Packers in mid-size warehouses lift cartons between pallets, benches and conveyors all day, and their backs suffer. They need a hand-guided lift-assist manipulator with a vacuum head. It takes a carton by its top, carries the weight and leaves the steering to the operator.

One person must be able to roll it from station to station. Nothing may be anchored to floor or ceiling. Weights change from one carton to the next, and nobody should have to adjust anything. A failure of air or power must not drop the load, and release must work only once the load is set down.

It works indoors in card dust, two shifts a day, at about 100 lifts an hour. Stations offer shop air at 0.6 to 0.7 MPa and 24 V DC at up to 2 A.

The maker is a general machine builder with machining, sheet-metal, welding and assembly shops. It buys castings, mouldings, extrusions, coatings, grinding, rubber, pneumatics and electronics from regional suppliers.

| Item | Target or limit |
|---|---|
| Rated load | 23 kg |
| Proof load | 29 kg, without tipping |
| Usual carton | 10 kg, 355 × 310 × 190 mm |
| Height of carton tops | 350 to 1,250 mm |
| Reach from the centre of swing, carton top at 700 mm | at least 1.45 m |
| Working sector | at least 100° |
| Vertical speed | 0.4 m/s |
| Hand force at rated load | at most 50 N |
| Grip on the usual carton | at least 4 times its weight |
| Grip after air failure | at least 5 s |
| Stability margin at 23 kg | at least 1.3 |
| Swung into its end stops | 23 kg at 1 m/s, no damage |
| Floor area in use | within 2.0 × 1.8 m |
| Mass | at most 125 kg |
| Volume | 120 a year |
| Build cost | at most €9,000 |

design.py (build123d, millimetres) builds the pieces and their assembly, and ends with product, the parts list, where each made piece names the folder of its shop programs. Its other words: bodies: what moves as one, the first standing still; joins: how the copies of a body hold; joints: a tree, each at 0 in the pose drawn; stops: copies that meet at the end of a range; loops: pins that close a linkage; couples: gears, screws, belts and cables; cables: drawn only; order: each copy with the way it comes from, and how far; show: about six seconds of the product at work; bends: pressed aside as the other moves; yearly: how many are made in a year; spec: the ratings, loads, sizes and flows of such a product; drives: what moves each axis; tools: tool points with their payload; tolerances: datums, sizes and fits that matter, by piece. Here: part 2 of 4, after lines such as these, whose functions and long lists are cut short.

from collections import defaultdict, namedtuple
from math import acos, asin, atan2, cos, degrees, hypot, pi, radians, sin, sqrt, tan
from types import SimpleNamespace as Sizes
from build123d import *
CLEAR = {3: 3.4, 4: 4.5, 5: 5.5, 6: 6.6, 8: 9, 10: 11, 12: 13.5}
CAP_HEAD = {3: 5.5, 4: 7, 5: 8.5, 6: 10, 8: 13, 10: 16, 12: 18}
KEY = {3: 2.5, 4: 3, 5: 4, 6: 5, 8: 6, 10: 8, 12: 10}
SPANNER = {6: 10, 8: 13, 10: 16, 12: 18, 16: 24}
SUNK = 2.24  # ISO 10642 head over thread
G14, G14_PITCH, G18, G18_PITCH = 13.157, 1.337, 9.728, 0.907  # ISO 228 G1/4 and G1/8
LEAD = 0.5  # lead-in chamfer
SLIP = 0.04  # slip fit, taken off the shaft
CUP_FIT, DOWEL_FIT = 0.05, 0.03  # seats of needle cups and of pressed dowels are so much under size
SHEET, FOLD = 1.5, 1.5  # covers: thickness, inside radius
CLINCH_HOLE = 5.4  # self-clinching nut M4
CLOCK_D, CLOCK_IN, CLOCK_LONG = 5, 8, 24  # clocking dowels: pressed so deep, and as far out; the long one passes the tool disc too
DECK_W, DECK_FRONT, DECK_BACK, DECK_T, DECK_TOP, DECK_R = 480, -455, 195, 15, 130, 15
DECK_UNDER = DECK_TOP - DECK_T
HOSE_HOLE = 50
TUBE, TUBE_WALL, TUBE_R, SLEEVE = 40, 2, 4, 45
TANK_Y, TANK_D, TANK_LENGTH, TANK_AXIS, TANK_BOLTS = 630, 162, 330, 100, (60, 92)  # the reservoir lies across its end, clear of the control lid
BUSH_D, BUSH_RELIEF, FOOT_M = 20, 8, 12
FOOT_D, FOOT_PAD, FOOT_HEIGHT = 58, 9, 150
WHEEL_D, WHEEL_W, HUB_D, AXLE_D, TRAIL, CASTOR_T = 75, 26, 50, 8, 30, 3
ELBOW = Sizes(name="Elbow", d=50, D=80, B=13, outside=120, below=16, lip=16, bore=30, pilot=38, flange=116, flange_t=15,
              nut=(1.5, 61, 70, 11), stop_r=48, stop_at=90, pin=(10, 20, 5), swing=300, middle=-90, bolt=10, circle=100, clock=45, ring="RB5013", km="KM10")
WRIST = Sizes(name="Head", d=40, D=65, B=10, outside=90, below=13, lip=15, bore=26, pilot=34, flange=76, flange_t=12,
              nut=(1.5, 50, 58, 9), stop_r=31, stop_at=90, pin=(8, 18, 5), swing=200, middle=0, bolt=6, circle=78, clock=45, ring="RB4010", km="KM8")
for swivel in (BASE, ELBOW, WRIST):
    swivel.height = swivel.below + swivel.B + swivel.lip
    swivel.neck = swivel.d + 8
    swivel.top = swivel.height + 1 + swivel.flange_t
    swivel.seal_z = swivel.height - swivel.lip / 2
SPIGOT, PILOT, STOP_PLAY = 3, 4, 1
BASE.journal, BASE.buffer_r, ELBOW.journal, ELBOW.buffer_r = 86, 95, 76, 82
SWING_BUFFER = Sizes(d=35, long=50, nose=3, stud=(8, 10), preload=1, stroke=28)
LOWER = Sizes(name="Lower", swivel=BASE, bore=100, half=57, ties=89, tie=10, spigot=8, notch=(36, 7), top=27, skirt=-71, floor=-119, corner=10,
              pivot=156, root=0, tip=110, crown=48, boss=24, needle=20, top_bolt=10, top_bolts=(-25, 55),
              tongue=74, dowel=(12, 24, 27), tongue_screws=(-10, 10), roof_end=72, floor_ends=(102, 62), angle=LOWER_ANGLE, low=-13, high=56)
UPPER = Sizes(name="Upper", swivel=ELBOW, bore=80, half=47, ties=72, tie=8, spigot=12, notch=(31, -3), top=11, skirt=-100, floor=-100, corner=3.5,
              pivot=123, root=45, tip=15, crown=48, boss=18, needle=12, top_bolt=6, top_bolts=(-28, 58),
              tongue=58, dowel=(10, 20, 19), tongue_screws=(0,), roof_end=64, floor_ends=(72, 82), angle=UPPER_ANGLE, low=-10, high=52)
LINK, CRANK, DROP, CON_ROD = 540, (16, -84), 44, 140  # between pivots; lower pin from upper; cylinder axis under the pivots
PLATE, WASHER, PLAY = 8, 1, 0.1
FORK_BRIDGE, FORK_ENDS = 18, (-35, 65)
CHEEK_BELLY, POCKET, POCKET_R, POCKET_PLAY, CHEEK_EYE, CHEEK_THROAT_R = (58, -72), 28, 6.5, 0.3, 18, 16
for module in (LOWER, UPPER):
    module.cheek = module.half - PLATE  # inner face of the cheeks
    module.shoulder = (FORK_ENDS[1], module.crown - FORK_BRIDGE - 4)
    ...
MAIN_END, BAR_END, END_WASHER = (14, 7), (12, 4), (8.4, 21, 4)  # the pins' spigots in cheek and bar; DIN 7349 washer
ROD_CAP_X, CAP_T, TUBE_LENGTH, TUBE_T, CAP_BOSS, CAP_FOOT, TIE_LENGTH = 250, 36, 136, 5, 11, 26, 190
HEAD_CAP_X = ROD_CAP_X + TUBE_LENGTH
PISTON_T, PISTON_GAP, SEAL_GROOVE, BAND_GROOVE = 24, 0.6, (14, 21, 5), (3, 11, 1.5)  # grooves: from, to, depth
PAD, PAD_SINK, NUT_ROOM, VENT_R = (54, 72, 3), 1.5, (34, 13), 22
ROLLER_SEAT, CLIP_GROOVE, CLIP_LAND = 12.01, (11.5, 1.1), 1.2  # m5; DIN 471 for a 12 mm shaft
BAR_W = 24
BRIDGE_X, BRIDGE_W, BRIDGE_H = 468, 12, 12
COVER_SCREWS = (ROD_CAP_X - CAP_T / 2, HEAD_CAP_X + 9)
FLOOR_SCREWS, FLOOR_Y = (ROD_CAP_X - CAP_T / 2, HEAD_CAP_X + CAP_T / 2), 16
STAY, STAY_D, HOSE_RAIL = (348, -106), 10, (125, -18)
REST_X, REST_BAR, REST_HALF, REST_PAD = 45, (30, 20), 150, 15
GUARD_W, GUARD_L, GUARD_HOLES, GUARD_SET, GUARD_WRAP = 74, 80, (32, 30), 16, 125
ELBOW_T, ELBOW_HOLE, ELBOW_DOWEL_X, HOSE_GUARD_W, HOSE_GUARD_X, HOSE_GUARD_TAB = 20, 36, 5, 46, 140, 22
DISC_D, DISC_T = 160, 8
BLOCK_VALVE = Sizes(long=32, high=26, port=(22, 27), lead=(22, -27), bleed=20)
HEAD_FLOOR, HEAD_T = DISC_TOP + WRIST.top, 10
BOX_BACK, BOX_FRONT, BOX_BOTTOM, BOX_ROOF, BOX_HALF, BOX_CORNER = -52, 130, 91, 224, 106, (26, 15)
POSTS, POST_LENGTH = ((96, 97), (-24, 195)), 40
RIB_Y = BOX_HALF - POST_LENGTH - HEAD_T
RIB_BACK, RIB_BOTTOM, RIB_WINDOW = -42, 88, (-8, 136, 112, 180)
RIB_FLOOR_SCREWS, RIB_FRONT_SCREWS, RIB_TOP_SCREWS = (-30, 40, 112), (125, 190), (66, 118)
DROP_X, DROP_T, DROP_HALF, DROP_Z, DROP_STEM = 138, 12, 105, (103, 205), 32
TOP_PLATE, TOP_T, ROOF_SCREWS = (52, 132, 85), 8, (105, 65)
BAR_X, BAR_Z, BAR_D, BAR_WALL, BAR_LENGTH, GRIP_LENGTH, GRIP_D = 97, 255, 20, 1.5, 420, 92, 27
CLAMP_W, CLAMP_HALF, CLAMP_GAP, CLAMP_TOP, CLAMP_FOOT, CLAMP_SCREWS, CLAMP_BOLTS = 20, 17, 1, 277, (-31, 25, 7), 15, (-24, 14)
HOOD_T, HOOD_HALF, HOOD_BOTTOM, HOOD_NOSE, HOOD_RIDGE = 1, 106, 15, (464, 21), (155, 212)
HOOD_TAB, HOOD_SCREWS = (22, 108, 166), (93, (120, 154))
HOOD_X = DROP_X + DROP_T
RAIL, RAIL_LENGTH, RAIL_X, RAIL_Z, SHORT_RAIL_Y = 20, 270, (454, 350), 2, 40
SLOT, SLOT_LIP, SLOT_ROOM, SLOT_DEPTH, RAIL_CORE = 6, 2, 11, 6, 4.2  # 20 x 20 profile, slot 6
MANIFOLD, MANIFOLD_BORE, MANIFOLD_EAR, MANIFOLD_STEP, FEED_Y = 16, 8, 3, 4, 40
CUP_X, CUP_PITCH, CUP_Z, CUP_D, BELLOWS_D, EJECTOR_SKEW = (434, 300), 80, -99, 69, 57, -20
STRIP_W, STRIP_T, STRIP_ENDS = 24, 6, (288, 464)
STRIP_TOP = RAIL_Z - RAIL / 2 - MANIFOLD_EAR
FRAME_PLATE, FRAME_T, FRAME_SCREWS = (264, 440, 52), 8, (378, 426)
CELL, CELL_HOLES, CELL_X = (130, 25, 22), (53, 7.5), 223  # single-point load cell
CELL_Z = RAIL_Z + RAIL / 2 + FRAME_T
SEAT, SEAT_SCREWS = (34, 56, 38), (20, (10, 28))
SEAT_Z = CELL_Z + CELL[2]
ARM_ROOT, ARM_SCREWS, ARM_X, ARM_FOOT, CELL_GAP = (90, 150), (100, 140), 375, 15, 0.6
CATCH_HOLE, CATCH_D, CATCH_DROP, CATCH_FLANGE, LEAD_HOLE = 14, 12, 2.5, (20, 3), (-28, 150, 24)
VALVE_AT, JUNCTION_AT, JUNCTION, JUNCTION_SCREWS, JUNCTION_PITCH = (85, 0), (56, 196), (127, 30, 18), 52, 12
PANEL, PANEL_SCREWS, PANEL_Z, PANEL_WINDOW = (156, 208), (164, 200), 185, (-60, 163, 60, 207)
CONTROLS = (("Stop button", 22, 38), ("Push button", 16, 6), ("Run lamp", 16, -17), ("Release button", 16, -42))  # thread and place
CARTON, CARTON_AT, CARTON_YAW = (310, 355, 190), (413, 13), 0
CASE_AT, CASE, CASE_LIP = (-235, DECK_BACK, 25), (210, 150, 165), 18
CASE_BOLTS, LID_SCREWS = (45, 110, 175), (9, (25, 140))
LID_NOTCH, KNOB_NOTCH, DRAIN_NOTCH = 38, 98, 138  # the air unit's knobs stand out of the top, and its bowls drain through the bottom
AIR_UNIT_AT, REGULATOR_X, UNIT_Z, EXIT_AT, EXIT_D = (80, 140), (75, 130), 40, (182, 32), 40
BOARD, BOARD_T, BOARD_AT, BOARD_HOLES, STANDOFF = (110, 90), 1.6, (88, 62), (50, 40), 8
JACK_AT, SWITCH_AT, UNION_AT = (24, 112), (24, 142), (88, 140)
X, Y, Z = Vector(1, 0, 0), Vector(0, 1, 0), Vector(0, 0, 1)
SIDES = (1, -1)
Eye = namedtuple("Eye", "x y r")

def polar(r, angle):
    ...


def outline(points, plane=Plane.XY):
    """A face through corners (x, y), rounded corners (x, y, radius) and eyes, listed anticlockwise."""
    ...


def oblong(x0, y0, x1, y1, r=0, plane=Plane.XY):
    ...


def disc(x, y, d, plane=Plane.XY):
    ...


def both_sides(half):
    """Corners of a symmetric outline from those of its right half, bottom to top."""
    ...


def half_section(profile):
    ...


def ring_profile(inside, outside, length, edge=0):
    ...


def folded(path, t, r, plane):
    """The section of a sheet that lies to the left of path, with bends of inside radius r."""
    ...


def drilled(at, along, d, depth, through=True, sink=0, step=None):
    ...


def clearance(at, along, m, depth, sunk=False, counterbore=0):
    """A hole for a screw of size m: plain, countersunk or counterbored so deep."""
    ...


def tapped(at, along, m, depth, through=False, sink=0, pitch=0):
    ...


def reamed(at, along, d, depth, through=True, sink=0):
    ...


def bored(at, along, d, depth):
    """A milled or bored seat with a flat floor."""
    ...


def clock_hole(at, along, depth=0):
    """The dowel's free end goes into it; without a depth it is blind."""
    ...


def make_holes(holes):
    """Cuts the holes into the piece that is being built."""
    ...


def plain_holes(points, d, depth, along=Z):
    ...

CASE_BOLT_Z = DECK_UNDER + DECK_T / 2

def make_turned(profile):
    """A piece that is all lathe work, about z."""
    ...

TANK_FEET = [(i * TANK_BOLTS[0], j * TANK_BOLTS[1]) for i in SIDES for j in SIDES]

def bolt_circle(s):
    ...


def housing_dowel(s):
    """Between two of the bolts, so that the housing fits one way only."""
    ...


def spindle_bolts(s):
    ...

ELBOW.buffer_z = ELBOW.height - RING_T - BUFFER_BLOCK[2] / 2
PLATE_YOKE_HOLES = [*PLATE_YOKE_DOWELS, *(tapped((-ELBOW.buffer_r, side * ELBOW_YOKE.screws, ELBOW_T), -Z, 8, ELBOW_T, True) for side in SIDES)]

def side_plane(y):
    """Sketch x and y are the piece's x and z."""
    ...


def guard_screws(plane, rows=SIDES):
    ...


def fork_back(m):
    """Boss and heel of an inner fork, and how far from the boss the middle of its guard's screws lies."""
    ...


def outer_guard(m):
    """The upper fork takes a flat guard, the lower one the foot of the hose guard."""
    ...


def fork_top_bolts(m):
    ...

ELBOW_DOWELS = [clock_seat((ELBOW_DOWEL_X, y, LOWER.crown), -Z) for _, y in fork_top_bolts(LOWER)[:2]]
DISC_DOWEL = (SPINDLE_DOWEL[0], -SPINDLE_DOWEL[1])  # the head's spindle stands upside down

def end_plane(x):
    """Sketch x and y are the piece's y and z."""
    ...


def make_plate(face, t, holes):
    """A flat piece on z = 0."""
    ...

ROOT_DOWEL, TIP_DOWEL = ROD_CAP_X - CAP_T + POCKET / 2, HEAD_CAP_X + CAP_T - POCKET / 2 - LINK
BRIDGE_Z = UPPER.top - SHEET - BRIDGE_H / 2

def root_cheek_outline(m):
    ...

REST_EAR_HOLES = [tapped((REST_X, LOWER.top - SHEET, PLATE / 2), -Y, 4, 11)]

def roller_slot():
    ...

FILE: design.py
def tip_cheek_outline(m):
    end, low, high = TIP_DOWEL - POCKET / 2 + POCKET_PLAY, -m.tongue / 2 - DROP, m.tongue / 2 - DROP
    neck, crest = end + POCKET + 8, min(CHEEK_EYE + 1.5, m.top - SHEET - 0.5)
    return outline([(end, low, POCKET_R + 0.5), (neck, low, 10), (-70, -38, 20), Eye(0, 0, CHEEK_EYE), *[(-24, crest, 8)] * (crest < CHEEK_EYE), (-86, crest, 10),
                    (neck, high, CHEEK_THROAT_R), (end, high, POCKET_R + 0.5)])


def cheek_holes(m, dowel_x, side):
    """Countersunk on the outer face: z = 0 on the left cheek (side 1), z = PLATE on the right one."""
    z, along = (0, Z) if side > 0 else (PLATE, -Z)
    across = [HOSE_RAIL] if dowel_x > 0 else [(BRIDGE_X - LINK, BRIDGE_Z - 1)] * (m is UPPER)
    return [reamed((0, 0, z), along, MAIN_END[0], PLATE), *(reamed((dowel_x, k * m.dowel[2] - DROP, z), along, m.dowel[0] - DOWEL_FIT, PLATE) for k in SIDES),
            *(clearance((dowel_x, u - DROP, z), along, 8, PLATE, sunk=True) for u in m.tongue_screws), *(clearance((*p, z), along, 4, PLATE, sunk=True) for p in across)]


def pin_leads(holes):
    """Lead-ins on the inner face, which clear the root of the pins' spigots."""
    return [reamed(h.at + h.along * PLATE, -h.along, h.d, 1, sink=h.d + 1.5) for h in holes if h.d in (MAIN_END[0], BAR_END[0])]


def make_link_plate(face, holes):
    with BuildPart() as plate:
        extrude(face, PLATE, dir=Z)
        make_holes(holes)
        make_holes(pin_leads(holes))
    return plate.part


def make_root_cheek(m, side):
    return make_link_plate(root_cheek_outline(m) - roller_slot(), cheek_holes(m, ROOT_DOWEL, side) + REST_EAR_HOLES * (m is LOWER))


def make_tip_cheek(m, side):
    return make_link_plate(tip_cheek_outline(m), cheek_holes(m, TIP_DOWEL, side))


BAR_HOLES = [reamed((x, 0, PLATE), -Z, BAR_END[0], PLATE, sink=SUNK * 8) for x in (0, LINK)]


def bar_outline():
    return outline([Eye(0, 0, BAR_W / 2), Eye(LINK, 0, BAR_W / 2)])


BRIDGE_HOLES = [tapped((0, 0, BRIDGE_H / 2), -Z, 4, BRIDGE_H, True), *(tapped((0, side * UPPER.cheek, -1), -Y * side, 4, 10) for side in SIDES)]


def make_cover_bridge():
    with BuildPart() as bridge:
        Box(BRIDGE_W, 2 * UPPER.cheek, BRIDGE_H)
        make_holes(BRIDGE_HOLES)
    return bridge.part


def stay_profile(half):
    return [(0, -half), (STAY_D / 2, -half, LEAD), (STAY_D / 2, half, LEAD), (0, half)]


def stay_holes(half):
    return [tapped((0, 0, side * half), -Z * side, 4, 10) for side in SIDES]


def make_stay(half):
    """The channel's stay, and the rails that keep the hoses off the crossheads."""
    with BuildPart() as stay:
        revolve(half_section(stay_profile(half)), Axis.Z)
        make_holes(stay_holes(half))
    return stay.part


# The rest bar's origin is on the lower cover's roof; its screws pass the roof into the root cheeks.
REST_POINTS = [(0, side * (LOWER.cheek + PLATE / 2)) for side in SIDES]
REST_SCREW_HOLES = [clearance((*p, TUBE_WALL), -Z, 4, TUBE_WALL) for p in REST_POINTS]
REST_HOLES = [*plain_holes([(*p, REST_BAR[1]) for p in REST_POINTS], 8, TUBE_WALL, -Z), *plain_holes([(*p, 0) for p in REST_POINTS], CLEAR[4], TUBE_WALL)]


def make_rest_bar():
    with BuildPart() as bar:
        with BuildSketch(side_plane(0)):
            with Locations((0, REST_BAR[1] / 2)):
                Rectangle(*REST_BAR)
                Rectangle(REST_BAR[0] - 2 * TUBE_WALL, REST_BAR[1] - 2 * TUBE_WALL, mode=Mode.SUBTRACT)
        extrude(amount=REST_HALF, both=True)
        make_holes(REST_HOLES)
    return bar.part


def rest_pad_outline():
    """A key reaches the bar's screws through its holes."""
    return oblong(-REST_BAR[0] / 2, -REST_HALF, REST_BAR[0] / 2, REST_HALF, 3) - [disc(*p, 12) for p in REST_POINTS]


# ================================================================ covers, in the link frame
def cover_side(m):
    edge = m.top - m.corner - SHEET - 2
    # The upper nose is cut back behind its chamfer, and stays 25 mm under the tool disc over the whole lift
    nose = [(LINK + 56, m.skirt, 3), (LINK + 80, m.skirt + 30, 8), (LINK + 80, m.skirt + 47, 5), (LINK + 68, m.skirt + 47, 5), (LINK + 24, edge, 8)]
    back, start = -20, m.boss + 5
    heel = [(start, m.top + 1), (start, edge), (back, edge, 8)]  # the root guard closes the top behind start
    if m is LOWER:
        nose, heel = [(LINK + 4, m.skirt, 8), (LINK + 28, m.skirt + 24, 8), (LINK + 28, edge, 8)], [(back, m.top + 1)]
    return outline([(back, m.skirt + 28, 8), (back + 28, m.skirt, 8), *nose, (LINK - m.roof_end, edge), (LINK - m.roof_end, m.top + 1), *heel])


def cover_holes(m):
    return plain_holes([(x, 0, m.top) for x in COVER_SCREWS + (BRIDGE_X,) * (m is UPPER)], CLEAR[4], SHEET, -Z)


REST_ROOF_HOLES = plain_holes([(REST_X + x, y, LOWER.top) for x, y in REST_POINTS], CLEAR[4], SHEET, -Z)


def make_cover(m):
    half = m.cover + SHEET
    with BuildPart() as cover:
        extrude(folded([(half, m.skirt - 1), (half, m.top), (-half, m.top), (-half, m.skirt - 1)], SHEET, m.corner, end_plane(-50)), LINK + 150, dir=X)
        extrude(side_plane(half + 1) * cover_side(m), 2 * half + 2, dir=-Y, mode=Mode.INTERSECT)
        make_holes(cover_holes(m) + REST_ROOF_HOLES * (m is LOWER))
    return cover.part


def channel_side(m):
    low, high = m.floor + 10, m.skirt + 10 if m is LOWER else m.floor + 22
    start, end, lean = m.floor_ends[0], LINK - m.floor_ends[1], 65
    if m is UPPER:
        return oblong(start, m.floor - 1, end, high)
    return outline([(start, m.floor - 1), (end, m.floor - 1), (end, low), (end + lean, high - 8), (end + lean, high), (start - lean, high), (start - lean, high - 8), (start, low)])


def channel_floor_holes(m):
    return plain_holes([(x, side * FLOOR_Y, m.floor) for x in FLOOR_SCREWS for side in SIDES], CLEAR[4], SHEET)


CHANNEL_SIDE_HOLES = [drilled((STAY[0], side * (LOWER.channel + SHEET), STAY[1]), -Y * side, CLEAR[4], SHEET) for side in SIDES]


def make_channel(m):
    half = m.channel + SHEET
    with BuildPart() as channel:
        extrude(folded([(-half, 0), (-half, m.floor), (half, m.floor), (half, 0)], SHEET, FOLD, end_plane(0)), LINK + 10, dir=X)
        extrude(side_plane(half + 1) * channel_side(m), 2 * half + 2, dir=-Y, mode=Mode.INTERSECT)
        make_holes(channel_floor_holes(m) + CHANNEL_SIDE_HOLES * (m is LOWER))
        make_holes([drilled((HEAD_CAP_X + CAP_T + BLOCK_VALVE.bleed, 0, m.floor), Z, 8, SHEET)])  # for a screwdriver on the block valve's bleed
    return channel.part


GUARD_SCREW_HOLES = plain_holes([(i * GUARD_HOLES[0], j * GUARD_HOLES[1], SHEET) for i in SIDES for j in SIDES], CLEAR[4], SHEET, -Z)


def make_fork_guard():
    return make_plate(oblong(-GUARD_W / 2 - 1, -GUARD_L / 2, GUARD_W / 2 + 1, GUARD_L / 2, 3), SHEET, GUARD_SCREW_HOLES)


def make_root_guard():
    """The upper root's guard is rolled on over the pivot; the cover's edge runs 4 mm above it."""
    r = UPPER.boss + 0.5
    reach = r * tan(radians(GUARD_WRAP / 2))
    corner = Vector(fork_back(UPPER)[2] + reach, 0)
    tail = corner + Vector(*polar(reach + 5, -GUARD_WRAP))
    with BuildPart() as guard:
        extrude(folded([(-GUARD_L / 2, 0), (corner.X, corner.Y), (tail.X, tail.Y)], SHEET, r, end_plane(-GUARD_W / 2 - 1)), GUARD_W + 2, dir=X)
        make_holes(GUARD_SCREW_HOLES)
    return guard.part


def hose_guard_holes():
    foot = outer_guard(LOWER)
    return [*(drilled(h.at + foot.z_dir * SHEET, h.along, CLEAR[4], SHEET) for h in guard_screws(foot, [0])),
            drilled((HOSE_GUARD_X + HOSE_GUARD_TAB - 8, 0, LOWER.crown - SHEET), Z, CLEAR[4], SHEET)]


def make_hose_guard():
    """Closes the way of the hoses from the lower fork up into the elbow plate."""
    foot = outer_guard(LOWER)
    heel, knee = (foot.from_local_coords((0, y, 0)) for y in (10, -24))
    path = [(HOSE_GUARD_X + HOSE_GUARD_TAB, LOWER.crown), (HOSE_GUARD_X, LOWER.crown), (HOSE_GUARD_X, -8), (knee.X, knee.Z), (heel.X, heel.Z)]
    with BuildPart() as guard:
        extrude(folded(path, SHEET, FOLD, side_plane(HOSE_GUARD_W / 2)), HOSE_GUARD_W, dir=-Y)
        extrude(oblong(-GUARD_W / 2 - 1, -9, GUARD_W / 2 + 1, 9, 3, foot), SHEET, dir=foot.z_dir)
        make_holes(hose_guard_holes())
    return guard.part


# ================================================================ elbow plate and tool disc: origin under the next swivel
ELBOW_FORK_HOLES = [clearance((x - LOWER.tip, y, ELBOW_T), -Z, 10, ELBOW_T, counterbore=10) for x, y in fork_top_bolts(LOWER)]
ELBOW_MODULE_HOLES = [clearance((*p, ELBOW_T), -Z, ELBOW.bolt, ELBOW_T) for p in bolt_circle(ELBOW)]
ELBOW_HOLES = [bored((0, 0, ELBOW_T), -Z, ELBOW.D, SPIGOT), *ELBOW_FORK_HOLES, *ELBOW_MODULE_HOLES, tapped((HOSE_GUARD_X + HOSE_GUARD_TAB - 8 - LOWER.tip, 0, 0), Z, 4, 9),
               clock_hole((*housing_dowel(ELBOW), ELBOW_T), -Z), *(clock_hole((h.at.X - LOWER.tip, h.at.Y, 0), Z) for h in ELBOW_DOWELS), *PLATE_YOKE_HOLES]


def elbow_plate_outline():
    back = FORK_ENDS[0] - LOWER.tip - 3
    return outline([(back, -LOWER.fork - 2, 8), Eye(0, 0, ELBOW.outside / 2 + 2), (back, LOWER.fork + 2, 8)]) - disc(0, 0, ELBOW_HOLE)


DISC_FORK_HOLES = [clearance((x - UPPER.tip, y, DISC_T), -Z, 6, DISC_T, sunk=True) for x, y in fork_top_bolts(UPPER)]
DISC_SPINDLE_HOLES = [clearance((*p, 0), Z, 6, DISC_T, sunk=True) for p in spindle_bolts(WRIST)]
DISC_HOLES = [*DISC_FORK_HOLES, *DISC_SPINDLE_HOLES, bored((0, 0, DISC_T), -Z, WRIST.pilot, DISC_T), clock_hole((*DISC_DOWEL, DISC_T), -Z, DISC_T)]


def make_tool_disc():
    return make_plate(disc(0, 0, DISC_D), DISC_T, DISC_HOLES)


# ================================================================ head
VALVE_SCREWS = 12  # half pitch of the valve's tapped holes
FLOOR_SWIVEL_HOLES = [clearance((*p, HEAD_T), -Z, WRIST.bolt, HEAD_T) for p in bolt_circle(WRIST)]
FLOOR_VALVE_HOLES = [clearance((VALVE_AT[0] + k * VALVE_SCREWS, VALVE_AT[1], 0), Z, 4, HEAD_T) for k in SIDES]
FLOOR_DOWEL_HOLE = clock_hole((housing_dowel(WRIST)[0], -housing_dowel(WRIST)[1], 0), Z, HEAD_T)
FLOOR_EDGE_HOLES = [tapped((x, side * RIB_Y, HEAD_T / 2), -Y * side, 5, 12) for x in RIB_FLOOR_SCREWS for side in SIDES]
FLOOR_HOLES = [bored((0, 0, 0), Z, WRIST.D, SPIGOT), *FLOOR_SWIVEL_HOLES, *FLOOR_VALVE_HOLES, FLOOR_DOWEL_HOLE, *FLOOR_EDGE_HOLES]


def head_floor_outline():
    return oblong(-WRIST.outside / 2 - 3, -RIB_Y, DROP_X - 1, RIB_Y, 3) - disc(0, 0, WRIST.bore + 4)


RIB_TOP = BOX_ROOF - TOP_T
RIB_FLOOR_HOLES = [clearance((x, HEAD_FLOOR + HEAD_T / 2, HEAD_T), -Z, 5, HEAD_T) for x in RIB_FLOOR_SCREWS]
RIB_HOLES = [*RIB_FLOOR_HOLES, *(tapped((*p, HEAD_T), -Z, 4, HEAD_T, True) for p in POSTS),
             *(tapped((DROP_X, z, HEAD_T / 2), -X, 5, 14) for z in RIB_FRONT_SCREWS), *(tapped((x, RIB_TOP, HEAD_T / 2), -Y, 5, 12) for x in RIB_TOP_SCREWS),
             *(tapped((RIB_BACK, z, HEAD_T / 2), X, 4, 8) for z in PANEL_SCREWS),
             *(tapped((JUNCTION_AT[0] + k * JUNCTION_SCREWS, JUNCTION_AT[1], HEAD_T), -Z, 4, HEAD_T, True) for k in SIDES)]


def rib_outline():
    frame = outline([(RIB_BACK, HEAD_FLOOR - 3, 3), (65, HEAD_FLOOR - 3, 8), (82, RIB_BOTTOM, 5), (108, RIB_BOTTOM, 5), (DROP_X, HEAD_FLOOR - 3), (DROP_X, RIB_TOP), (RIB_BACK, RIB_TOP, 8)])
    return frame - oblong(*RIB_WINDOW, 12)


DROP_RIB_HOLES = [clearance((side * (RIB_Y + HEAD_T / 2), z, DROP_T), -Z, 5, DROP_T) for side in SIDES for z in RIB_FRONT_SCREWS]
DROP_SEAT_HOLES = [clearance((side * SEAT_SCREWS[0], SEAT_Z + z, 0), Z, 6, DROP_T) for side in SIDES for z in SEAT_SCREWS[1]]
DROP_HOOD_HOLES = [clearance((side * HOOD_SCREWS[0], z, 0), Z, 4, DROP_T) for side in SIDES for z in HOOD_SCREWS[1]]
DROP_ARM_HOLES = [clearance((0, z, 0), Z, 6, DROP_T) for z in ARM_SCREWS]
DROP_HOLES = [*DROP_RIB_HOLES, *DROP_SEAT_HOLES, *DROP_HOOD_HOLES, *DROP_ARM_HOLES]


def drop_plate_outline():
    plate = outline(both_sides([(DROP_STEM, SEAT_Z, 3), (DROP_STEM, DROP_Z[0], 12), (DROP_HALF, DROP_Z[0], 3), (DROP_HALF, DROP_Z[1], 3)]))
    return plate - disc(*LEAD_HOLE)


TOP_RIB_HOLES = [clearance((x, side * (RIB_Y + HEAD_T / 2), TOP_T), -Z, 5, TOP_T, sunk=True) for x in RIB_TOP_SCREWS for side in SIDES]
TOP_CLAMP_HOLES = [clearance((BAR_X + x, 0, 0), Z, 5, TOP_T) for x in CLAMP_BOLTS]
TOP_HOLES = [*TOP_RIB_HOLES, *TOP_CLAMP_HOLES, *(tapped((ROOF_SCREWS[0], side * ROOF_SCREWS[1], TOP_T), -Z, 4, TOP_T, True) for side in SIDES)]


def top_plate_outline():
    return oblong(TOP_PLATE[0], -TOP_PLATE[2], TOP_PLATE[1], TOP_PLATE[2], 2)


# The clamp's origin is on the handlebar's axis.
CLAMP_BASE, CLAMP_CROWN = BOX_ROOF - BAR_Z, CLAMP_TOP - BAR_Z
CLAMP_HOLES = [*(tapped((-CLAMP_GAP / 2, 0, k * CLAMP_SCREWS), -X, 5, CLAMP_HALF - CLAMP_GAP / 2, True) for k in SIDES),
               *(tapped((x, 0, CLAMP_BASE), Z, 5, CLAMP_FOOT[2], True) for x in (CLAMP_BOLTS[0], CLAMP_BOLTS[1]))]
CLAMP_CAP_HOLES = [clearance((CLAMP_HALF, 0, k * CLAMP_SCREWS), -X, 5, CLAMP_HALF - CLAMP_GAP / 2, counterbore=5.5) for k in SIDES]


def clamp_outline():
    back, front, foot = CLAMP_FOOT[0], CLAMP_FOOT[1], CLAMP_BASE + CLAMP_FOOT[2]
    return outline([(back, CLAMP_BASE), (front, CLAMP_BASE), (front, foot), (-CLAMP_GAP / 2, foot, 3.2), (-CLAMP_GAP / 2, CLAMP_CROWN),
                    (-CLAMP_HALF, CLAMP_CROWN), (-CLAMP_HALF, foot, 3.2), (back, foot)]) - disc(0, 0, BAR_D)


def clamp_cap_outline():
    foot = CLAMP_BASE + CLAMP_FOOT[2] + 1
    return outline([(CLAMP_GAP / 2, foot, 2), (CLAMP_HALF, foot), (CLAMP_HALF, CLAMP_CROWN), (CLAMP_GAP / 2, CLAMP_CROWN)]) - disc(0, 0, BAR_D)


def make_clamp_half(face, holes):
    with BuildPart() as half:
        extrude(side_plane(CLAMP_W / 2) * face, CLAMP_W, dir=-Y)
        make_holes(holes)
    return half.part


HANDLEBAR_LENGTH = BAR_LENGTH - 6


def make_handlebar():
    with BuildPart() as bar:
        Cylinder(BAR_D / 2, HANDLEBAR_LENGTH)
        Cylinder(BAR_D / 2 - BAR_WALL, HANDLEBAR_LENGTH, mode=Mode.SUBTRACT)
    return bar.part


BOX_POST_HOLES = [drilled((x, side * (BOX_HALF + SHEET), z), -Y * side, CLEAR[4], SHEET) for side in SIDES for x, z in POSTS]
BOX_ROOF_HOLES = plain_holes([(ROOF_SCREWS[0], side * ROOF_SCREWS[1], BOX_ROOF + SHEET) for side in SIDES], CLEAR[4], SHEET, -Z)
PANEL_SCREW_HOLES = plain_holes([(side * (RIB_Y + HEAD_T / 2), z, 0) for side in SIDES for z in PANEL_SCREWS], CLEAR[4], SHEET)
PANEL_UNIT_HOLES = [drilled((y, PANEL_Z, 0), Z, thread + 0.3, SHEET) for _, thread, y in CONTROLS]


def make_control_panel():
    return make_plate(oblong(-RIB_Y - HEAD_T, PANEL[0], RIB_Y + HEAD_T, PANEL[1], 3), SHEET, PANEL_SCREW_HOLES + PANEL_UNIT_HOLES)


def make_head_box():
    """Roof with two sides and a back; it slides on from behind, round the clamp and the controls, and carries no wire."""
    half, top, bend = BOX_HALF + SHEET, BOX_ROOF + SHEET, FOLD + SHEET
    back = BOX_HALF - FOLD - 2
    side = outline([(BOX_BACK + bend, BOX_BOTTOM), (BOX_FRONT - BOX_CORNER[0], BOX_BOTTOM), (BOX_FRONT, BOX_BOTTOM + BOX_CORNER[1]), (BOX_FRONT, top + 1), (BOX_BACK + bend, top + 1)])
    with BuildPart() as box:
        extrude(folded([(half, BOX_BOTTOM), (half, top), (-half, top), (-half, BOX_BOTTOM)], SHEET, FOLD, end_plane(BOX_BACK)), BOX_FRONT - BOX_BACK, dir=X)
        extrude(side_plane(half + 1) * side, 2 * half + 2, dir=-Y, mode=Mode.INTERSECT)
        extrude(folded([(BOX_BACK + 10, top), (BOX_BACK, top), (BOX_BACK, BOX_BOTTOM)], SHEET, FOLD, side_plane(back)), 2 * back, dir=-Y)
        notch = oblong(BAR_X + CLAMP_FOOT[0] - 1, -CLAMP_W / 2 - 1, BOX_FRONT + 5, CLAMP_W / 2 + 1, 1, Plane.XY.offset(BOX_ROOF))
        extrude(notch, SHEET, dir=Z, mode=Mode.SUBTRACT)
        extrude(oblong(*PANEL_WINDOW, 6, end_plane(BOX_BACK)), SHEET, dir=X, mode=Mode.SUBTRACT)
        make_holes(BOX_POST_HOLES + BOX_ROOF_HOLES)
    return box.part


HOOD_HOLES = [drilled((HOOD_X + HOOD_T, side * HOOD_SCREWS[0], z), -X, CLINCH_HOLE, HOOD_T) for side in SIDES for z in HOOD_SCREWS[1]]


def make_hood():
    """A sloping face with two triangular sides; a tab on each is screwed to the drop plate."""
    nose, ridge = Vector(HOOD_NOSE[0], 0, HOOD_NOSE[1]), Vector(HOOD_RIDGE[0], 0, HOOD_RIDGE[1])
    slope = (ridge - nose).normalized()
    out, back = Y.cross(slope), HOOD_X + 2 * HOOD_T
    lip, crest = nose - out * ((nose.Z - HOOD_BOTTOM) / out.Z), ridge - out * ((ridge.X - back) / out.X)
    side = [(p.X, p.Z) for p in (lip, nose + out, ridge + out, crest)] + [(back, HOOD_BOTTOM)]
    across = Plane(nose, x_dir=-Y if slope.cross(-Y).dot(out) > 0 else Y, z_dir=slope)
    with BuildPart() as hood:
        extrude(folded([(HOOD_HALF, -200), (HOOD_HALF, 0), (-HOOD_HALF, 0), (-HOOD_HALF, -200)], HOOD_T, HOOD_T, across), (ridge - nose).length, dir=slope)
        extrude(outline(side, side_plane(HOOD_HALF + 1)), 2 * HOOD_HALF + 2, dir=-Y, mode=Mode.INTERSECT)
        for hand in SIDES:
            tab = [(HOOD_X + 10, hand * HOOD_HALF), (HOOD_X, hand * HOOD_HALF), (HOOD_X, hand * (HOOD_HALF - HOOD_TAB[0]))][::hand]
            extrude(folded(tab, HOOD_T, HOOD_T, Plane.XY.offset(HOOD_TAB[1])), HOOD_TAB[2] - HOOD_TAB[1], dir=Z)
        make_holes(HOOD_HOLES)
    return hood.part


SEAT_CELL_HOLES = [clearance((CELL_X - CELL_HOLES[0] - HOOD_X, side * CELL_HOLES[1], SEAT[2]), -Z, 6, SEAT[2]) for side in SIDES]
SEAT_HOLES = [*SEAT_CELL_HOLES, *(tapped((0, side * SEAT_SCREWS[0], z), X, 6, 15) for side in SIDES for z in SEAT_SCREWS[1])]

def seat_outline():
    return outline([(0, -SEAT[1] / 2), (SEAT[0], -SEAT[1] / 2, 8), (SEAT[0], SEAT[1] / 2, 8), (0, SEAT[1] / 2)])


FRAME_RAIL_HOLES = [clearance((x, side * SHORT_RAIL_Y, FRAME_T), -Z, 5, FRAME_T, sunk=True) for x in FRAME_SCREWS for side in SIDES]
FRAME_CELL_HOLES = [clearance((CELL_X + CELL_HOLES[0], side * CELL_HOLES[1], 0), Z, 6, FRAME_T) for side in SIDES]
FRAME_HOLES = [*FRAME_RAIL_HOLES, *FRAME_CELL_HOLES, drilled((ARM_X, 0, FRAME_T), -Z, CATCH_HOLE, FRAME_T)]


def frame_plate_outline():
    back, front, half = FRAME_PLATE
    return outline([(back, -20, 5), (FRAME_SCREWS[0] - 20, -half, 20), (front, -half, 5), (front, half, 5), (FRAME_SCREWS[0] - 20, half, 20), (back, 20, 5)])


ARM_Z, CATCH_LENGTH = CELL_Z + CELL_GAP, CELL_GAP + FRAME_T + CATCH_DROP + CATCH_FLANGE[1]
ARM_HOLES = [*(tapped((HOOD_X, z, DROP_T / 2), X, 6, 15) for z in ARM_SCREWS), tapped((ARM_X, ARM_Z, DROP_T / 2), Y, 6, 15)]
CATCH_PROFILE = [(CLEAR[6] / 2, 0), (CATCH_FLANGE[0] / 2, 0, LEAD), (CATCH_FLANGE[0] / 2, CATCH_FLANGE[1]), (CATCH_D / 2, CATCH_FLANGE[1]),
                 (CATCH_D / 2, CATCH_LENGTH, LEAD), (CLEAR[6] / 2, CATCH_LENGTH)]


def stop_arm_outline(stock=0):
    """With stock, the blank from which root and foot are milled."""
    root, foot, (low, high) = HOOD_X - stock, ARM_Z - stock, ARM_ROOT
    return outline([(root, low), (HOOD_X + 45, low, 10), (ARM_X - ARM_FOOT, ARM_Z + 10, 5), (ARM_X - ARM_FOOT, foot), (ARM_X + ARM_FOOT, foot),
                    (ARM_X + ARM_FOOT, ARM_Z + 28, 10), (HOOD_X + 25, high, 10), (root, high)])


STRIP_RAIL_HOLES = [clearance((x, 0, 0), Z, 5, STRIP_T) for x in RAIL_X]
STRIP_HOLES = [*STRIP_RAIL_HOLES, *(clearance((x, 0, 0), Z, 8, STRIP_T) for x in CUP_X)]


def strip_outline():
    return oblong(STRIP_ENDS[0], -STRIP_W / 2, STRIP_ENDS[1], STRIP_W / 2, 4)


def rail_corners():
    """The 20 x 20 profile, with a T-slot in each face."""
    a, lip, floor = RAIL / 2, RAIL / 2 - SLOT_LIP, RAIL / 2 - SLOT_DEPTH
    half = [(a, SLOT / 2), (lip, SLOT / 2), (lip, SLOT_ROOM / 2), (lip - 1.2, SLOT_ROOM / 2), (floor, SLOT / 2 - 0.3)]
    face = [*((x, -y) for x, y in half), *half[::-1], (a, a - 0.6), (a - 0.6, a)]
    return [p for c, s in ((1, 0), (0, 1), (-1, 0), (0, -1)) for p in ((c * x - s * y, s * x + c * y) for x, y in face)]


SHORT_RAIL = RAIL_X[0] - RAIL_X[1] - RAIL
RAIL_HOLES = [drilled((RAIL / 2, 0, side * SHORT_RAIL_Y), -X, CLEAR[5], RAIL, step=(9, SLOT_DEPTH)) for side in SIDES]
SHORT_RAIL_HOLES = [tapped((0, 0, side * SHORT_RAIL / 2), -Z * side, 5, 14, True) for side in SIDES]


def make_rail(length, holes):
    with BuildPart() as rail:
        extrude(outline(rail_corners()) - disc(0, 0, RAIL_CORE), length / 2, both=True)
        make_holes(holes)
    return rail.part


# The manifold lies along z, its origin on the axis of the rail that it flanks; x points out of the frame and y up.
MANIFOLD_AXIS = (RAIL / 2 + MANIFOLD / 2, RAIL / 2 - MANIFOLD / 2)
MANIFOLD_FACE, MANIFOLD_UNDER = RAIL / 2 + MANIFOLD, -RAIL / 2 - MANIFOLD_EAR
CUP_YS = (-CUP_PITCH, 0, CUP_PITCH)
MANIFOLD_CUP_PORTS = [tapped((MANIFOLD_FACE, MANIFOLD_AXIS[1], z), -X, 5, MANIFOLD / 2 - 2, True) for z in CUP_YS]
MANIFOLD_FEED_PORTS = [tapped((MANIFOLD_AXIS[0] - 2, MANIFOLD_UNDER, side * FEED_Y), Y, 5, MANIFOLD_AXIS[1] - MANIFOLD_UNDER) for side in SIDES]
MANIFOLD_END_PORTS = [tapped((*MANIFOLD_AXIS, side * RAIL_LENGTH / 2), -Z * side, G18, 9, pitch=G18_PITCH) for side in SIDES]
MANIFOLD_HOLES = [*MANIFOLD_CUP_PORTS, *MANIFOLD_FEED_PORTS, *MANIFOLD_END_PORTS, *(clearance((0, MANIFOLD_UNDER, z), Y, 5, MANIFOLD_EAR) for z in CUP_YS)]


def manifold_corners():
    a, step = RAIL / 2, MANIFOLD_FACE - MANIFOLD_STEP
    return [(-a + 2, MANIFOLD_UNDER), (step, MANIFOLD_UNDER), (step, a - MANIFOLD), (MANIFOLD_FACE, a - MANIFOLD), (MANIFOLD_FACE, a), (a, a), (a, -a), (-a + 2, -a)]


def make_manifold():
    with BuildPart() as manifold:
        extrude(outline(manifold_corners()) - disc(*MANIFOLD_AXIS, MANIFOLD_BORE), RAIL_LENGTH / 2, both=True)
        make_holes(MANIFOLD_HOLES)
    return manifold.part


# ================================================================ control box
UNIT_SCREWS, AIR_UNIT_SCREWS, AIR_INLET = 18, 20, -40
CASE_DECK_HOLES = plain_holes([(x, SHEET, CASE_BOLT_Z - CASE_AT[2]) for x in CASE_BOLTS], CLEAR[6], SHEET, -Y)
CASE_UNIT_HOLES = plain_holes([(x, 0, UNIT_Z + k * UNIT_SCREWS) for x in REGULATOR_X for k in SIDES], CLEAR[4], SHEET, Y)
CASE_AIR_HOLES = plain_holes([(0, AIR_UNIT_AT[0] + k * AIR_UNIT_SCREWS, AIR_UNIT_AT[1]) for k in SIDES], CLEAR[4], SHEET, X)
CASE_BOARD_HOLES = plain_holes([(CASE[0], BOARD_AT[0] + i * BOARD_HOLES[0], BOARD_AT[1] + j * BOARD_HOLES[1]) for i in SIDES for j in SIDES], 4.2, SHEET, -X)
CASE_LID_HOLES = plain_holes([(x, CASE[1] - SHEET, z) for x in (LID_SCREWS[0], CASE[0] - LID_SCREWS[0]) for z in LID_SCREWS[1]], CLINCH_HOLE, SHEET, Y)
CASE_HOLES = [*CASE_DECK_HOLES, *CASE_UNIT_HOLES, *CASE_AIR_HOLES, *CASE_BOARD_HOLES, *CASE_LID_HOLES, drilled((CASE[0], *UNION_AT), -X, 16.2, SHEET),
              drilled((EXIT_AT[0], 0, EXIT_AT[1]), Y, EXIT_D, SHEET), drilled((0, AIR_UNIT_AT[0] + AIR_INLET, AIR_UNIT_AT[1]), X, 20, SHEET),
              drilled((CASE[0], *JACK_AT), -X, 8.2, SHEET), drilled((CASE[0], *SWITCH_AT), -X, 16.2, SHEET)]


def make_control_box():
    w, d, h = CASE
    with BuildPart() as box:
        extrude(folded([(CASE_LIP, d), (0, d), (0, 0), (w, 0), (w, d), (w - CASE_LIP, d)], SHEET, FOLD, Plane.XY), h, dir=Z)
        make_holes(CASE_HOLES)
    return box.part


LID_HOLES = [drilled(h.at + Y * 2 * SHEET, -Y, CLEAR[4], SHEET) for h in CASE_LID_HOLES]


def make_control_lid():
    w, d, h = CASE
    over = SHEET + FOLD
    with BuildPart() as lid:
        extrude(folded([(1, -over), (d + SHEET, -over), (d + SHEET, h + over), (1, h + over)], SHEET, FOLD, end_plane(0)), w, dir=X)
        for z, reach in ((h + FOLD, KNOB_NOTCH), (-over, DRAIN_NOTCH)):
            extrude(oblong(-10, -10, LID_NOTCH, reach, 5, Plane.XY.offset(z)), SHEET, dir=Z, mode=Mode.SUBTRACT)
        make_holes(LID_HOLES)
    return lid.part


BOARD_SCREW_HOLES = plain_holes([(i * BOARD_HOLES[0], j * BOARD_HOLES[1], BOARD_T) for i in SIDES for j in SIDES], 3.2, BOARD_T, -Z)


def make_control_board():
    return make_plate(oblong(-BOARD[0] / 2, -BOARD[1] / 2, BOARD[0] / 2, BOARD[1] / 2), BOARD_T, BOARD_SCREW_HOLES)


def make_screw(kind, m, length):
    """ISO 4762 cap, ISO 7380 button, ISO 10642 countersunk, ISO 4017 hexagon or ISO 4026 set screw; the shank points to -z."""
    r, tip = m / 2, [(0, -length), (m / 2, -length, min(0.12 * m, 0.6))]
    wide, high = {"Cap": (CAP_HEAD[m] / 2, m), "Button": (0.95 * m, 0.55 * m), "Sunk": (SUNK * r, 0), "Hex": (r, 0.63 * m), "Set": (r, 0)}[kind]
    head = {"Cap": [(r, 0), (wide, 0), (wide, high, 0.1 * m), (0, high)],
            "Button": [(r, 0), (wide, 0), (wide, 0.15 * high), (0.8 * wide, 0.65 * high), (0.45 * wide, high), (0, high)],
            "Sunk": [(r, r - wide), (wide, 0), (0, 0)]}.get(kind, [(r, 0), (0, 0)])
    with BuildPart() as screw:
        revolve(half_section(tip + head), Axis.Z)
        with BuildSketch(Plane.XY.offset(high)):
            RegularPolygon((SPANNER[m] if kind == "Hex" else KEY[m] if kind == "Cap" else 0.6 * m) / 2, 6, major_radius=False)
        if kind == "Hex":
            extrude(amount=-high)
        else:
            extrude(amount=-0.4 * m, mode=Mode.SUBTRACT)
    return screw.part


def make_nut(m, across, high):
    with BuildPart() as nut:
        with BuildSketch():
            RegularPolygon(across / 2, 6, major_radius=False)
            Circle(m / 2, mode=Mode.SUBTRACT)
        extrude(amount=high)
    return nut.part


def make_ring(inside, outside, length, edge=0):
    return make_turned(ring_profile(inside, outside, length, edge))


def make_dowel(d, length):
    return make_turned([(0, 0), (d / 2, 0, 0.8), (d / 2, length, 0.8), (0, length)])


def make_o_ring(bore, cord):
    with BuildPart() as ring:
        Torus((bore + cord) / 2, cord / 2)
    return ring.part


def make_locknut(s):
    _, face, outside, t = s.nut
    with BuildPart() as nut:
        revolve(half_section([(s.d / 2, 0), (outside / 2, 0), (outside / 2, t - 2.5), (face / 2, t), (s.d / 2, t)]), Axis.Z)
        with PolarLocations(outside / 2, 4):
            Box(5, 6, 2 * t, mode=Mode.SUBTRACT)
    return nut.part


def make_piston_seal(m):
    r, wide = m.bore / 2, SEAL_GROOVE[1] - SEAL_GROOVE[0] - 0.6
    root = r - SEAL_GROOVE[2]
    return make_turned([(root, 0), (r - 0.6, 0), (r + 0.5, wide), (r - 1, wide), (r - 2.5, 2.5), (root + 1, wide), (root - 0.5, wide)])


def make_wear_band(m):
    with BuildPart() as band:
        revolve(half_section(ring_profile(m.bore - 2 * BAND_GROOVE[2], m.bore - 2 * SLIP, BAND_GROOVE[1] - BAND_GROOVE[0] - 0.2)), Axis.Z, 357)
    return band.part


def make_swing_buffer():
    b, (m, stud) = SWING_BUFFER, SWING_BUFFER.stud
    return make_turned([(0, -stud), (m / 2, -stud, LEAD), (m / 2, 0), (b.d / 2, 0), (b.d / 2, b.long, b.nose), (0, b.long)])


def make_stop_ring():
    """Its gap lets the air reach the whole piston when that lies on it."""
    with BuildPart() as ring:
        revolve(half_section(ring_profile(PAD[0] + 0.2, PAD[1] - 0.2, PAD[2])), Axis.Z, 345)
    return ring.part


def make_circlip():
    with BuildPart() as clip:
        revolve(half_section(ring_profile(CLIP_GROOVE[0], 15.2, 1)), Axis.Z, 335)
    return clip.part


def stud_profile(d, length, body):
    """A threaded stud below z = 0 with a turned body above it."""
    return [(0, -length), (d / 2, -length), (d / 2, 0), *body, (0, body[-1][1])]


def nipple(at, along, d, length):
    """Adds a push-in port or a cable outlet to the unit that is being built."""
    extrude(disc(0, 0, d, Plane(at, z_dir=along)), length, dir=along)


def unit_holes(points, along, m=4, depth=9):
    return [tapped(p, along, m, depth, True) for p in points]


def make_block_valve():
    """Origin on the cap's port, x outward."""
    v = BLOCK_VALVE
    with BuildPart() as valve:
        nipple((-10, 0, 0), X, G14, 10)
        nipple((0, 0, 0), X, 19, 6)
        extrude(oblong(6, -13, 2 + v.long, 35, 3, Plane.XY.offset(-v.high / 2)), v.high, dir=Z)
        extrude(oblong(8, -36, v.long, -13, 3, Plane.XY.offset(2 - v.high / 2)), v.high - 4, dir=Z)
        nipple((*v.port, v.high / 2), Z, 14, 5)
        nipple((*v.lead, v.high / 2 - 2), Z, 8, 7)  # M8 socket
        nipple((v.bleed, 0, -v.high / 2), -Z, 8, 5)
    return valve.part


def make_foot():
    return make_turned([(0, FOOT_PAD), (24, FOOT_PAD), (23, 14), (18, 20), (9, 24), (9, 30), (FOOT_M / 2, 30), (FOOT_M / 2, FOOT_HEIGHT, 1), (0, FOOT_HEIGHT)])


def make_foot_pad():
    return make_turned([(0, 0), (FOOT_D / 2, 0, 1.5), (FOOT_D / 2, FOOT_PAD, 3), (0, FOOT_PAD)])


CASTOR_UNDER = DECK_UNDER - CASTOR_T
RACE_H, CASTOR_CHEEK = 10, WHEEL_W / 2 + 2


def castor_holes(spread):
    return [clearance((i * spread[0], j * spread[1], CASTOR_UNDER), Z, 8, CASTOR_T) for i in SIDES for j in SIDES]


def make_castor_plate(spread, race):
    """Origin on the floor. Without a race it is the fixed castor, with its fork."""
    with BuildPart() as plate:
        extrude(oblong(-spread[0] - 10, -spread[1] - 10, spread[0] + 10, spread[1] + 10, 8, Plane.XY.offset(CASTOR_UNDER)), CASTOR_T, dir=Z)
        if race:
            nipple((0, 0, CASTOR_UNDER), -Z, 62, RACE_H)
        else:
            for side in SIDES:
                cheek = outline([Eye(0, WHEEL_D / 2, 11), (25, CASTOR_UNDER), (-25, CASTOR_UNDER)], end_plane(side * CASTOR_CHEEK))
                extrude(cheek, CASTOR_T, dir=X * side)
            nipple((-CASTOR_CHEEK - 7, 0, WHEEL_D / 2), X, AXLE_D, 2 * CASTOR_CHEEK + 14)
        make_holes(castor_holes(spread))
    return plate.part


def make_castor_fork():
    top, axle = CASTOR_UNDER - RACE_H, WHEEL_D / 2
    with BuildPart() as fork:
        nipple((0, 0, top), -Z, 58, 6)
        for side in SIDES:
            extrude(outline([Eye(-TRAIL, axle, 11), (21, top - 14), (21, top - 6), (-22, top - 6), (-36, axle + 30)], side_plane(side * CASTOR_CHEEK)), CASTOR_T, dir=Y * side)
            nipple((-TRAIL, side * (CASTOR_CHEEK + CASTOR_T), axle), Y * side, 13, 4)
        nipple((-TRAIL, -CASTOR_CHEEK, axle), Y, AXLE_D, 2 * CASTOR_CHEEK)
        pedal = outline([(-66, 74), (-58, 78), (-20, 78), (-20, 81), (-59, 81), (-67, 77)], side_plane(CASTOR_CHEEK + CASTOR_T))
        extrude(pedal, 2 * (CASTOR_CHEEK + CASTOR_T), dir=-Y)
    return fork.part


def make_wheel_hub():
    w = WHEEL_W / 2
    return make_turned([(AXLE_D / 2 + 0.1, -w - 1.8), (9, -w - 1.8), (9, -6), (HUB_D / 2 - 3, -6), (HUB_D / 2, -w), (HUB_D / 2, w), (HUB_D / 2 - 3, 6), (9, 6), (9, w + 1.8), (AXLE_D / 2 + 0.1, w + 1.8)])


def make_tyre():
    with BuildPart() as tyre:
        revolve(outline([(HUB_D / 2, -WHEEL_W / 2), (WHEEL_D / 2, -WHEEL_W / 2, 6), (WHEEL_D / 2, WHEEL_W / 2, 6), (HUB_D / 2, WHEEL_W / 2)], Plane.XZ), Axis.Z)
    return tyre.part


def make_grip():
    """z = 0 is the floor of its bore."""
    with BuildPart() as grip:
        revolve(outline([(0, 0), (0.97 * BAR_D / 2, 0), (0.97 * BAR_D / 2, 3 - GRIP_LENGTH), (BAR_D / 2 + 1.5, 3 - GRIP_LENGTH), (GRIP_D / 2, -40), (GRIP_D / 2, 3, 4), (0, 3)], Plane.XZ), Axis.Z)
    return grip.part


# A gripper hangs from z = 0, the underside of its strip.
STEM_H, BODY_H, BARREL_Z, PORT_AT = 17, 34, -31, (24, 4, -43)
GRIPPER_DROP = STRIP_TOP - STRIP_T - CUP_Z
BARREL = Vector(*polar(1, EJECTOR_SKEW), 0)
SWITCH_PORT, SWITCH_LENGTH = tapped((-PORT_AT[0], -6, PORT_AT[2]), X, 5, 5, True), 26


def make_holder_stem():
    return make_turned([(0, -STEM_H), (6, -STEM_H), (6, -12), (11, -10), (11, 0), (4, 0), (4, 15, 0.5), (0, 15)])


def make_ejector():
    with BuildPart() as body:
        revolve(outline([(0, -STEM_H - BODY_H - 8), (8, -STEM_H - BODY_H - 8), (8, -STEM_H - BODY_H), (15, -STEM_H - BODY_H), (19, -42, 10), (19, -STEM_H, 9), (0, -STEM_H)], Plane.XZ), Axis.Z)
        nipple(Z * BARREL_Z - BARREL * 40, BARREL, 21, 74)
        nipple(Z * BARREL_Z + BARREL * 34, BARREL, 16, 12)
        nipple((5, *PORT_AT[1:]), X, 9, PORT_AT[0] - 5)
        nipple(SWITCH_PORT.at, X, 10, PORT_AT[0] - 5)
        make_holes([SWITCH_PORT])
    return body.part


def make_silencer():
    return make_turned([(0, 0), (9, 0), (9, 36), (10.5, 36), (10.5, 46, 2), (0, 46)])


def make_bellows():
    """Two and a half folds, from the ejector's nipple down to the lip."""
    r, low = BELLOWS_D / 2, 8 - (GRIPPER_DROP - STEM_H - BODY_H)
    outside = [(r - 4, low), (r, low + 3), (r - 4, low + 6.5), (r, low + 10), (r - 4, low + 13.5), (r, low + 17), (r - 3, -2), (14, 0)]
    return make_turned([*outside, (8, 0), (8, -7), *((x - 3, z) for x, z in outside[4::-1])])


def make_cup_lip():
    r = BELLOWS_D / 2 - 4
    return make_turned([(CUP_D / 2 - 4, 0), (CUP_D / 2, 0), (CUP_D / 2, 1), (r + 3, 4), (r + 2, 8), (r - 3, 8), (r - 3, 4)])


def make_fitting():
    return make_turned(stud_profile(5, 4, [(5, 0), (5, 9), (3.5, 9), (3.5, 10), (5.2, 10), (5.2, 12)]))


def make_elbow(thread, stud, body, reach):
    """A swivel elbow: its stud points to -z, its port to +x."""
    with BuildPart() as elbow:
        revolve(half_section(stud_profile(thread, stud, [(body / 2 + 0.5, 0), (body / 2 + 0.5, body + 3, 1.5)])), Axis.Z)
        nipple((0, 0, body / 2 + 2), X, body, reach)
    return elbow.part


def make_slot_nut():
    """z = 0 is the rail's face; the slot runs along x."""
    half = [(SLOT / 2 + 0.3, 0.8 - SLOT_DEPTH), (SLOT_ROOM / 2 - 0.3, -SLOT_LIP - 1.1), (SLOT_ROOM / 2 - 0.3, -SLOT_LIP), (SLOT / 2 - 0.1, -SLOT_LIP), (SLOT / 2 - 0.1, -0.4)]
    with BuildPart() as nut:
        extrude(outline(both_sides(half), end_plane(-5)), 10, dir=X)
        make_holes(unit_holes([(0, 0, 0)], -Z, 5, SLOT_DEPTH))
    return nut.part


def make_rail_cap():
    with BuildPart() as cap:
        extrude(oblong(-RAIL / 2, -RAIL / 2, RAIL / 2, RAIL / 2, 1.5), 3, dir=Z)
        nipple((0, 0, 0), -Z, RAIL_CORE + 0.08, 7)
    return cap.part


CELL_THREADS = unit_holes([(i * CELL_HOLES[0], j * CELL_HOLES[1], 0) for i in SIDES for j in SIDES], Z, 6, CELL[2])


def make_load_cell():
    with BuildPart() as cell:
        Box(*CELL, align=(Align.CENTER, Align.CENTER, Align.MIN))
        extrude(side_plane(CELL[1]) * (disc(-12, 11, 17) + disc(12, 11, 17) + oblong(-12, 8, 12, 14)), 2 * CELL[1], dir=-Y, mode=Mode.SUBTRACT)
        make_holes(CELL_THREADS)
    return cell.part


VALVE_THREADS = unit_holes([(k * VALVE_SCREWS, 0, 0) for k in SIDES], Z)
JUNCTION_HOLES = [clearance((k * JUNCTION_SCREWS, 0, JUNCTION[2]), -Z, 4, JUNCTION[2]) for k in SIDES]
JUNCTION_SOCKETS = [JUNCTION_PITCH * (k - 3.5) for k in range(8)]
TANK_HOLES = [clearance((*p, 3), -Z, 6, 3) for p in TANK_FEET]
TANK_PORT = (25, -TANK_D / 2 - 12, TANK_AXIS)
REGULATOR_THREADS = unit_holes([(0, 0, k * UNIT_SCREWS) for k in SIDES], Y)
AIR_UNIT_THREADS = [*unit_holes([(0, k * AIR_UNIT_SCREWS, 0) for k in SIDES], X), tapped((0, AIR_INLET, 0), X, G14, 12, True, pitch=G14_PITCH)]
AIR_OUTLETS, REGULATOR_LENGTH, END_PORTS = (8, 23, 38, 53), 80, ((0, 13), (-10, -9), (10, -9))  # supply, outlet, exhaust


def make_vacuum_valve():
    with BuildPart() as valve:
        extrude(oblong(-17, -12, 17, 12, 2), 42, dir=Z)
        extrude(oblong(-13, -11, 13, 11, 4, Plane.XY.offset(42)), 26, dir=Z)
        for way, d in ((-X, 14), (Y, 12), (-Y, 11)):
            nipple(Z * 31, way, d, 22)
        make_holes(VALVE_THREADS)
    return valve.part


def make_junction_block():
    with BuildPart() as block:
        extrude(oblong(-JUNCTION[0] / 2, -JUNCTION[1] / 2, JUNCTION[0] / 2, JUNCTION[1] / 2, 3), JUNCTION[2], dir=Z)
        for x in JUNCTION_SOCKETS:
            nipple((x, 0, JUNCTION[2]), Z, 9, 4)
        make_holes(JUNCTION_HOLES)
    return block.part


def make_regulator():
    """Stands off the wall along +y, with its ports in the free end."""
    with BuildPart() as unit:
        extrude(oblong(-25, -25, 25, 25, 4, side_plane(0)), REGULATOR_LENGTH, dir=Y)
        for x, z in END_PORTS:
            nipple((x, REGULATOR_LENGTH, z), Y, 14, 6)
        make_holes(REGULATOR_THREADS)
    return unit.part


def make_reservoir():
    """Lies along x on two feet, which stand on z = 0."""
    r, end, toe = TANK_D / 2, TANK_LENGTH / 2, TANK_BOLTS[1] + 10
    with BuildPart() as tank:
        revolve(outline([(-end, 0), (end, 0), (end, r, 55), (-end, r, 55)], Plane.XY.offset(TANK_AXIS)), Axis((0, 0, TANK_AXIS), X))
        for side in SIDES:
            web = side * (TANK_BOLTS[0] - 12)
            extrude(outline(both_sides([(toe, 0), (toe, 10), (r - 15, TANK_AXIS - 30)]), end_plane(web)), 3, dir=X * side)
            extrude(outline(both_sides([(toe, 0), (toe, 3)]), end_plane(web)), 24, dir=X * side)
        nipple(TANK_PORT, Y, 14, 20)
        nipple((100, 0, 2), Z, 14, TANK_AXIS - r)  # drain cock
        make_holes(TANK_HOLES)
    return tank.part


def make_air_unit():
    """Shut-off valve, filter regulator, mist separator and non-return valve in a row along y, on the wall at x = 0."""
    with BuildPart() as unit:
        extrude(oblong(0, -60, 40, 60, 3, Plane.XY.offset(-18)), 36, dir=Z)
        for y, d, high in ((-40, 26, 26), (0, 28, 26)):
            nipple((20, y, 18), Z, d, high)
        for y in (0, 40):
            nipple((20, y, -18), -Z, 32, 48)
        for y in AIR_OUTLETS:
            nipple((40, y, 0), X, 14, 6)
        make_holes(AIR_UNIT_THREADS)
    return unit.part


def make_panel_unit(thread, bezel, high, depth):
    """A button, lamp or socket: its bezel bears on z = 0."""
    return make_turned(stud_profile(thread, depth, [(thread / 2 + 3, 0), (thread / 2 + 3, high * 0.4), (bezel / 2, high * 0.4 + 0.5), (bezel / 2, high, high * 0.15)]))


def make_release_button():
    """A collar stands round the button, higher than it."""
    return make_turned(stud_profile(16, 24, [(12, 0), (12, 14), (10, 14), (10, 3), (7.5, 3), (7.5, 7, 1)]))


def make_post():
    with BuildPart() as post:
        add(make_nut(4, 7, POST_LENGTH))
        nipple((0, 0, -8), Z, 4, POST_LENGTH - 2)
    return post.part


def make_grommet():
    """It grips each line in a hole of its own."""
    r = EXIT_D / 2
    with BuildPart() as grommet:
        revolve(half_section([(0, -3), (r + 3, -3), (r + 3, 0), (r, 0), (r, SHEET), (r + 3, SHEET), (r + 3, SHEET + 2), (0, SHEET + 2)]), Axis.Z)
        make_holes([drilled((line.base[0], -line.base[1], -3), Z, line.d, SHEET + 5) for line in LINES])
    return grommet.part


def make_deck_grommet():
    r = HOSE_HOLE / 2
    with BuildPart() as grommet:
        revolve(half_section([(0, -3), (r + 4, -3), (r + 4, 0), (r + 0.3, 0), (r + 0.3, DECK_T, 1), (0, DECK_T)]), Axis.Z)
        make_holes([drilled((*line.base, -3), Z, line.d, DECK_T + 3) for line in LINES])
    return grommet.part


def make_carton():
    with BuildPart() as carton:
        Box(*CARTON, align=(Align.CENTER, Align.CENTER, Align.MAX))
        fillet(carton.edges(), 6)
    return carton.part


# ================================================================ where every copy stands, on which body, and in what order it goes in
PLACES, BODIES, SCREWS = defaultdict(list), defaultdict(list, frame=[]), {}
JOINS, JOINTS, LOOPS, STOPS, COUPLES, DRIVES = [], [], [], [], [], []
WORLD, UPSIDE_DOWN = Location(), Rot(180, 0, 0)
ALONG, ACROSS, ON_EDGE = Rot(0, 90, 0), Rot(-90, 0, 0), Rot(90, 0, 0)  # a piece's z along +x, +y and -y


def spot(frame, *p):
    return [round(v, 4) for v in (frame * Pos(*p)).position]


def heading(frame, way):
    return [round(v, 6) for v in (frame * Pos(Vector(way).normalized())).position - frame.position]


def facing(frame, at, way):
    return frame * Plane(at, z_dir=way).location


def fit(piece, place, body):
    PLACES[piece].append(place)
    BODIES[body].append(name := f"{piece}-{len(PLACES[piece])}")
    return name


def put(names, frame=None, way=Z, travel=0):
    step = {"put": [names] if isinstance(names, str) else list(names)}
    return step | {"from": heading(frame, way), "travel": travel} if travel else step


def group(name, steps, frame=None, way=Z, travel=0):
    return [{"group": name, "steps": steps}, put("@" + name, frame, way, travel)]


def join(a, b, how):
    JOINS.append([a, b, how])
    return a


def screws(kind, m, length, frame, holes, body, far=False, travel=0):
    """One screw in the mouth of each hole, or in its far end."""
    SCREWS[piece := f"{kind} screw M{m}x{length}"] = (kind, m, length)
    ways = defaultdict(list)
    for h in holes:
        at, way = (h.at + h.along * h.depth, h.along) if far else (h.at + h.along * (h.step[1] if h.step else 0), -h.along)
        ways[tuple(round(v, 4) + 0 for v in way)].append(fit(piece, facing(frame, at, way), body))
    return [put(names, frame, way, travel or length + 2) for way, names in ways.items()]


def hinge(name, on, moves, frame, at, axis, limits=None, **more):
    JOINTS.append({"name": name, "type": "hinge", "on": on, "moves": moves, "at": spot(frame, *at), "axis": heading(frame, axis), **({"range": limits} if limits else {}), **more})


def fit_clock(frame, seat, host, body, length=2 * CLOCK_IN):
    dowel = join(fit(f"Dowel {CLOCK_D}x{length}", facing(frame, seat.at + seat.along * CLOCK_IN, -seat.along), body), host, "press")
    return put(dowel, frame, -seat.along, CLOCK_IN + 3)


def fit_tube(piece, frame, size, bushes, name):
    """A square tube with its bushes welded in."""
    tube = fit(piece, frame, "frame")
    bush = "Bush" if size == TUBE else "Long bush"
    welded = [join(fit(bush, frame * Pos(x, 0, -size / 2), "frame"), tube, "weld") for x in bushes]  # TIG, ground flush
    return {"group": name, "steps": [put(tube), put(welded, WORLD, Z, size + 2)]}
